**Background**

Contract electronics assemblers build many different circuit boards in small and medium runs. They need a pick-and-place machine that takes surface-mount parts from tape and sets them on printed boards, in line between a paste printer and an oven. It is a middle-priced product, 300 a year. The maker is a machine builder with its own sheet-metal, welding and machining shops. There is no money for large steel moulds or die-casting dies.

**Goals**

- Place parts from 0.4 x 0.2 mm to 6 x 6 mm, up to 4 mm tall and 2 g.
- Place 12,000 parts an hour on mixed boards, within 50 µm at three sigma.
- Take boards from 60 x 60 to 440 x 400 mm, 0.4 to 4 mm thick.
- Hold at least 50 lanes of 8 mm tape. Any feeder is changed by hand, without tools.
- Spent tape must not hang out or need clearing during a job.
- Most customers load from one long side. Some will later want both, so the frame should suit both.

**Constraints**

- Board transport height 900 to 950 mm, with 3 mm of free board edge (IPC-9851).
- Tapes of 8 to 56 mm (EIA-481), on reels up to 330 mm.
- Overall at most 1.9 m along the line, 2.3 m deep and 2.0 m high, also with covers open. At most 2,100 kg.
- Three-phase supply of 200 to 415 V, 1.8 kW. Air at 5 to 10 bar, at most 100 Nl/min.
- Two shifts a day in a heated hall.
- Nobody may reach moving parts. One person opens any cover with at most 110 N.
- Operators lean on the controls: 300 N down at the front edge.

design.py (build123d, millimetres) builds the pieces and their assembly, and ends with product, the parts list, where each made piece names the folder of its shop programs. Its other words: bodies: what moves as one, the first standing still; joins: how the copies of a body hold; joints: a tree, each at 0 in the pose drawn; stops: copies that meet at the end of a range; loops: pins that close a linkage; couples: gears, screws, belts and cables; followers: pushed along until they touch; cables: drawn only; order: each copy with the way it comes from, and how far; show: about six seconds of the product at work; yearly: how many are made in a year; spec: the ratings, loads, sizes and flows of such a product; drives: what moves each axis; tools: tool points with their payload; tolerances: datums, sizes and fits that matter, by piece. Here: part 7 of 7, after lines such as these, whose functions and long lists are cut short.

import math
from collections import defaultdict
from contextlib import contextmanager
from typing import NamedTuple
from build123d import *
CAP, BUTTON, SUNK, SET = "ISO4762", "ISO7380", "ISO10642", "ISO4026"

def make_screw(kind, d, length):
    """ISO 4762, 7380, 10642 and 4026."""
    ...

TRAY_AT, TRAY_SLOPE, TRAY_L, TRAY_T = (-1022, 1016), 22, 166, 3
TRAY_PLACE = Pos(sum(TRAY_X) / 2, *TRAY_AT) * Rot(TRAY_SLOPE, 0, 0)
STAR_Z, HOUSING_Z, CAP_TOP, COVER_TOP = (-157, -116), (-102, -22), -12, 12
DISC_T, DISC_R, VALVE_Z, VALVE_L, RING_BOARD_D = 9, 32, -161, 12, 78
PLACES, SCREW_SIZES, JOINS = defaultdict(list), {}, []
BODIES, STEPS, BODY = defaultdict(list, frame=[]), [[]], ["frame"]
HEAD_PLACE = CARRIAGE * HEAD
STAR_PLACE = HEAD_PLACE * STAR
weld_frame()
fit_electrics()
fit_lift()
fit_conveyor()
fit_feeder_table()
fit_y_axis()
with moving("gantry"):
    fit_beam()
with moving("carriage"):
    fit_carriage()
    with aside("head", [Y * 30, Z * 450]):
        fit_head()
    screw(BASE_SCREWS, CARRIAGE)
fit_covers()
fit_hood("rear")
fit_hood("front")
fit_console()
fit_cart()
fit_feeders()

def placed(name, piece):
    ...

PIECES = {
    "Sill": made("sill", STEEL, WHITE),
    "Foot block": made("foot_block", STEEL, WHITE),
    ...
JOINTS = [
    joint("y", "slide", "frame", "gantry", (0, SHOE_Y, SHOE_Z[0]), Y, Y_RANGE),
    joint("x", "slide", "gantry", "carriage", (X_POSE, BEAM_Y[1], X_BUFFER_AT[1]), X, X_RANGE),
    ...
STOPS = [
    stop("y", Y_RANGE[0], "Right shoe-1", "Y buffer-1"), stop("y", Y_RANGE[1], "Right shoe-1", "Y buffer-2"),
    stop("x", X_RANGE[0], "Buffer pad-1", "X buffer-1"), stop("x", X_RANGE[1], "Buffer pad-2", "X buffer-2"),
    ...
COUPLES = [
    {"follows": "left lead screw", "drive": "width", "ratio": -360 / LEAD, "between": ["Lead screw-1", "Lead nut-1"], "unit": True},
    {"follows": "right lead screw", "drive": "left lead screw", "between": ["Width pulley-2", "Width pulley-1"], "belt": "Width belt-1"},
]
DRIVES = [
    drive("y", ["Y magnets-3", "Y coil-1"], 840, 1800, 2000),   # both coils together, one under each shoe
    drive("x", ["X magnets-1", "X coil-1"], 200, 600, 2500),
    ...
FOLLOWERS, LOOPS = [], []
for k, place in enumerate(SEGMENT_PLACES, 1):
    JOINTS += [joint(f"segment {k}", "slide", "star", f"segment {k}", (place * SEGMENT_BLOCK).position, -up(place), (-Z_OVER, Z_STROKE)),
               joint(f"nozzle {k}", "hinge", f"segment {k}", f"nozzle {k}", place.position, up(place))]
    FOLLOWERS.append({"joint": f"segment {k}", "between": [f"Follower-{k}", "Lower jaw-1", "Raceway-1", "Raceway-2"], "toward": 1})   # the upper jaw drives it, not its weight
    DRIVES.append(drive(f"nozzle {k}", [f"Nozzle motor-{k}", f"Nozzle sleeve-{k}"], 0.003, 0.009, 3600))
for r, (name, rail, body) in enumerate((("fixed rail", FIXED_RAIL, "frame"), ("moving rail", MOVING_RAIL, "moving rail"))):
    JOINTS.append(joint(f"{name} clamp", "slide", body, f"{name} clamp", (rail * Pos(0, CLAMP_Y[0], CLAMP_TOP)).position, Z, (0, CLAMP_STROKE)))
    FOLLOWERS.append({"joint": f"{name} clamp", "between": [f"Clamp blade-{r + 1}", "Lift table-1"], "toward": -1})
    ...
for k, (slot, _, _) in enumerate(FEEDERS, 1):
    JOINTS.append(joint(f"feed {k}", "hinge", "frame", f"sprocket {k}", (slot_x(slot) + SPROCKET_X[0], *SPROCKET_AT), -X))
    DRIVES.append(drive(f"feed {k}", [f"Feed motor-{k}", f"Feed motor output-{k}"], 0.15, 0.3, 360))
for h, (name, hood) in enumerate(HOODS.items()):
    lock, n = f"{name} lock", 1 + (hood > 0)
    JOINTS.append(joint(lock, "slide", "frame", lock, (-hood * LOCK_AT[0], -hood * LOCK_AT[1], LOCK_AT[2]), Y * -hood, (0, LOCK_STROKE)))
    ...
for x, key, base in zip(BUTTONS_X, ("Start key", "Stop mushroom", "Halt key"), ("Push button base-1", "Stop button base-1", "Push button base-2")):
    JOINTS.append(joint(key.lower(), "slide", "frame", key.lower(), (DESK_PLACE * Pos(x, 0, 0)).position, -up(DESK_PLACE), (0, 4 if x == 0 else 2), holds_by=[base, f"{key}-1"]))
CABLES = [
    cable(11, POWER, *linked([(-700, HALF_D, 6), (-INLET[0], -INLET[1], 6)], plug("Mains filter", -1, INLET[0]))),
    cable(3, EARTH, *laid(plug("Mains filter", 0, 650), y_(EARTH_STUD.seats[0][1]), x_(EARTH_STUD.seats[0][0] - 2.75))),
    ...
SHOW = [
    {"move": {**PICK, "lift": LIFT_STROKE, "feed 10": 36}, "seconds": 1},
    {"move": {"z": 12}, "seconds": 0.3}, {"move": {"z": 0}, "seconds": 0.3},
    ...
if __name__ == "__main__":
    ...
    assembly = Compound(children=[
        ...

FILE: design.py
        *placed("Button screw M3x8", make_screw(BUTTON, 3, 8)),  # Button screw M3x8
        *placed("Button screw M3x16", make_screw(BUTTON, 3, 16)),  # Button screw M3x16
        *placed("Button screw M4x8", make_screw(BUTTON, 4, 8)),  # Button screw M4x8
        *placed("Button screw M4x10", make_screw(BUTTON, 4, 10)),  # Button screw M4x10
        *placed("Button screw M4x16", make_screw(BUTTON, 4, 16)),  # Button screw M4x16
        *placed("Button screw M5x8", make_screw(BUTTON, 5, 8)),  # Button screw M5x8
        *placed("Button screw M5x12", make_screw(BUTTON, 5, 12)),  # Button screw M5x12
        *placed("Button screw M6x12", make_screw(BUTTON, 6, 12)),  # Button screw M6x12
        *placed("Button screw M6x16", make_screw(BUTTON, 6, 16)),  # Button screw M6x16
        *placed("Button screw M6x20", make_screw(BUTTON, 6, 20)),  # Button screw M6x20
        *placed("Button screw M8x16", make_screw(BUTTON, 8, 16)),  # Button screw M8x16
        *placed("Button screw M10x35", make_screw(BUTTON, 10, 35)),  # Button screw M10x35
        *placed("Cap screw M2x5", make_screw(CAP, 2, 5)),  # Cap screw M2x5
        *placed("Cap screw M2x10", make_screw(CAP, 2, 10)),  # Cap screw M2x10
        *placed("Cap screw M3x6", make_screw(CAP, 3, 6)),  # Cap screw M3x6
        *placed("Cap screw M3x10", make_screw(CAP, 3, 10)),  # Cap screw M3x10
        *placed("Cap screw M3x12", make_screw(CAP, 3, 12)),  # Cap screw M3x12
        *placed("Cap screw M3x16", make_screw(CAP, 3, 16)),  # Cap screw M3x16
        *placed("Cap screw M3x20", make_screw(CAP, 3, 20)),  # Cap screw M3x20
        *placed("Cap screw M3x25", make_screw(CAP, 3, 25)),  # Cap screw M3x25
        *placed("Cap screw M4x12", make_screw(CAP, 4, 12)),  # Cap screw M4x12
        *placed("Cap screw M4x16", make_screw(CAP, 4, 16)),  # Cap screw M4x16
        *placed("Cap screw M4x25", make_screw(CAP, 4, 25)),  # Cap screw M4x25
        *placed("Cap screw M4x40", make_screw(CAP, 4, 40)),  # Cap screw M4x40
        *placed("Cap screw M4x45", make_screw(CAP, 4, 45)),  # Cap screw M4x45
        *placed("Cap screw M4x50", make_screw(CAP, 4, 50)),  # Cap screw M4x50
        *placed("Cap screw M5x16", make_screw(CAP, 5, 16)),  # Cap screw M5x16
        *placed("Cap screw M5x30", make_screw(CAP, 5, 30)),  # Cap screw M5x30
        *placed("Cap screw M5x40", make_screw(CAP, 5, 40)),  # Cap screw M5x40
        *placed("Cap screw M6x16", make_screw(CAP, 6, 16)),  # Cap screw M6x16
        *placed("Cap screw M6x20", make_screw(CAP, 6, 20)),  # Cap screw M6x20
        *placed("Cap screw M6x25", make_screw(CAP, 6, 25)),  # Cap screw M6x25
        *placed("Cap screw M6x30", make_screw(CAP, 6, 30)),  # Cap screw M6x30
        *placed("Cap screw M6x45", make_screw(CAP, 6, 45)),  # Cap screw M6x45
        *placed("Cap screw M6x60", make_screw(CAP, 6, 60)),  # Cap screw M6x60
        *placed("Cap screw M6x80", make_screw(CAP, 6, 80)),  # Cap screw M6x80
        *placed("Cap screw M8x20", make_screw(CAP, 8, 20)),  # Cap screw M8x20
        *placed("Cap screw M8x30", make_screw(CAP, 8, 30)),  # Cap screw M8x30
        *placed("Cap screw M8x40", make_screw(CAP, 8, 40)),  # Cap screw M8x40
        *placed("Cap screw M8x65", make_screw(CAP, 8, 65)),  # Cap screw M8x65
        *placed("Set screw M3x5", make_screw(SET, 3, 5)),  # Set screw M3x5
        *placed("Set screw M4x6", make_screw(SET, 4, 6)),  # Set screw M4x6
        *placed("Set screw M6x8", make_screw(SET, 6, 8)),  # Set screw M6x8
        *placed("Countersunk screw M3x8", make_screw(SUNK, 3, 8)),  # Countersunk screw M3x8
        *placed("Countersunk screw M3x10", make_screw(SUNK, 3, 10)),  # Countersunk screw M3x10
        *placed("Countersunk screw M3x16", make_screw(SUNK, 3, 16)),  # Countersunk screw M3x16
        *placed("Countersunk screw M4x12", make_screw(SUNK, 4, 12)),  # Countersunk screw M4x12
    ])

product = {
    "name": "Placement machine",
    "yearly": 300,
    "pieces": PIECES,
    "bodies": dict(BODIES),
    "joins": JOINS,
    "joints": JOINTS,
    "stops": STOPS,
    "loops": LOOPS,
    "couples": COUPLES,
    "followers": FOLLOWERS,
    "drives": DRIVES,
    "tools": [{"on": "Nozzle-1", "at": list(HEAD_PLACE.position), "payload_kg": 0.002}],
    "cables": CABLES,
    # these pairs are set square and then reamed as one for their dowels
    "tolerances": {"together": [["Left shoe", "Beam"], ["Right shoe", "Beam"], ["Head base", "Star housing"], ["Head base", "Z plate"]]},
    "order": STEPS[0],
    "show": SHOW,
    "spec": {"grams": 1850000, "volts": 400, "watts": 1800, "size": [None, None, 1700],
             "flows": [{"of": "air", "bar": 3, "bore": 1,   # from the rotary union to a segment's ejector
                        "in": list((STAR_PLACE * Pos(0, 0, COVER_TOP + 22)).position), "out": list((STAR_PLACE * Pos(2 - DISC_R, 0, VALVE_Z)).position)}],
             "loads": [{"on": "Keyboard tray-1", "newtons": 300, "way": [0, 0, -1], "at": list((TRAY_PLACE * Pos(0, 20 - TRAY_L, 0)).position)}]},
}
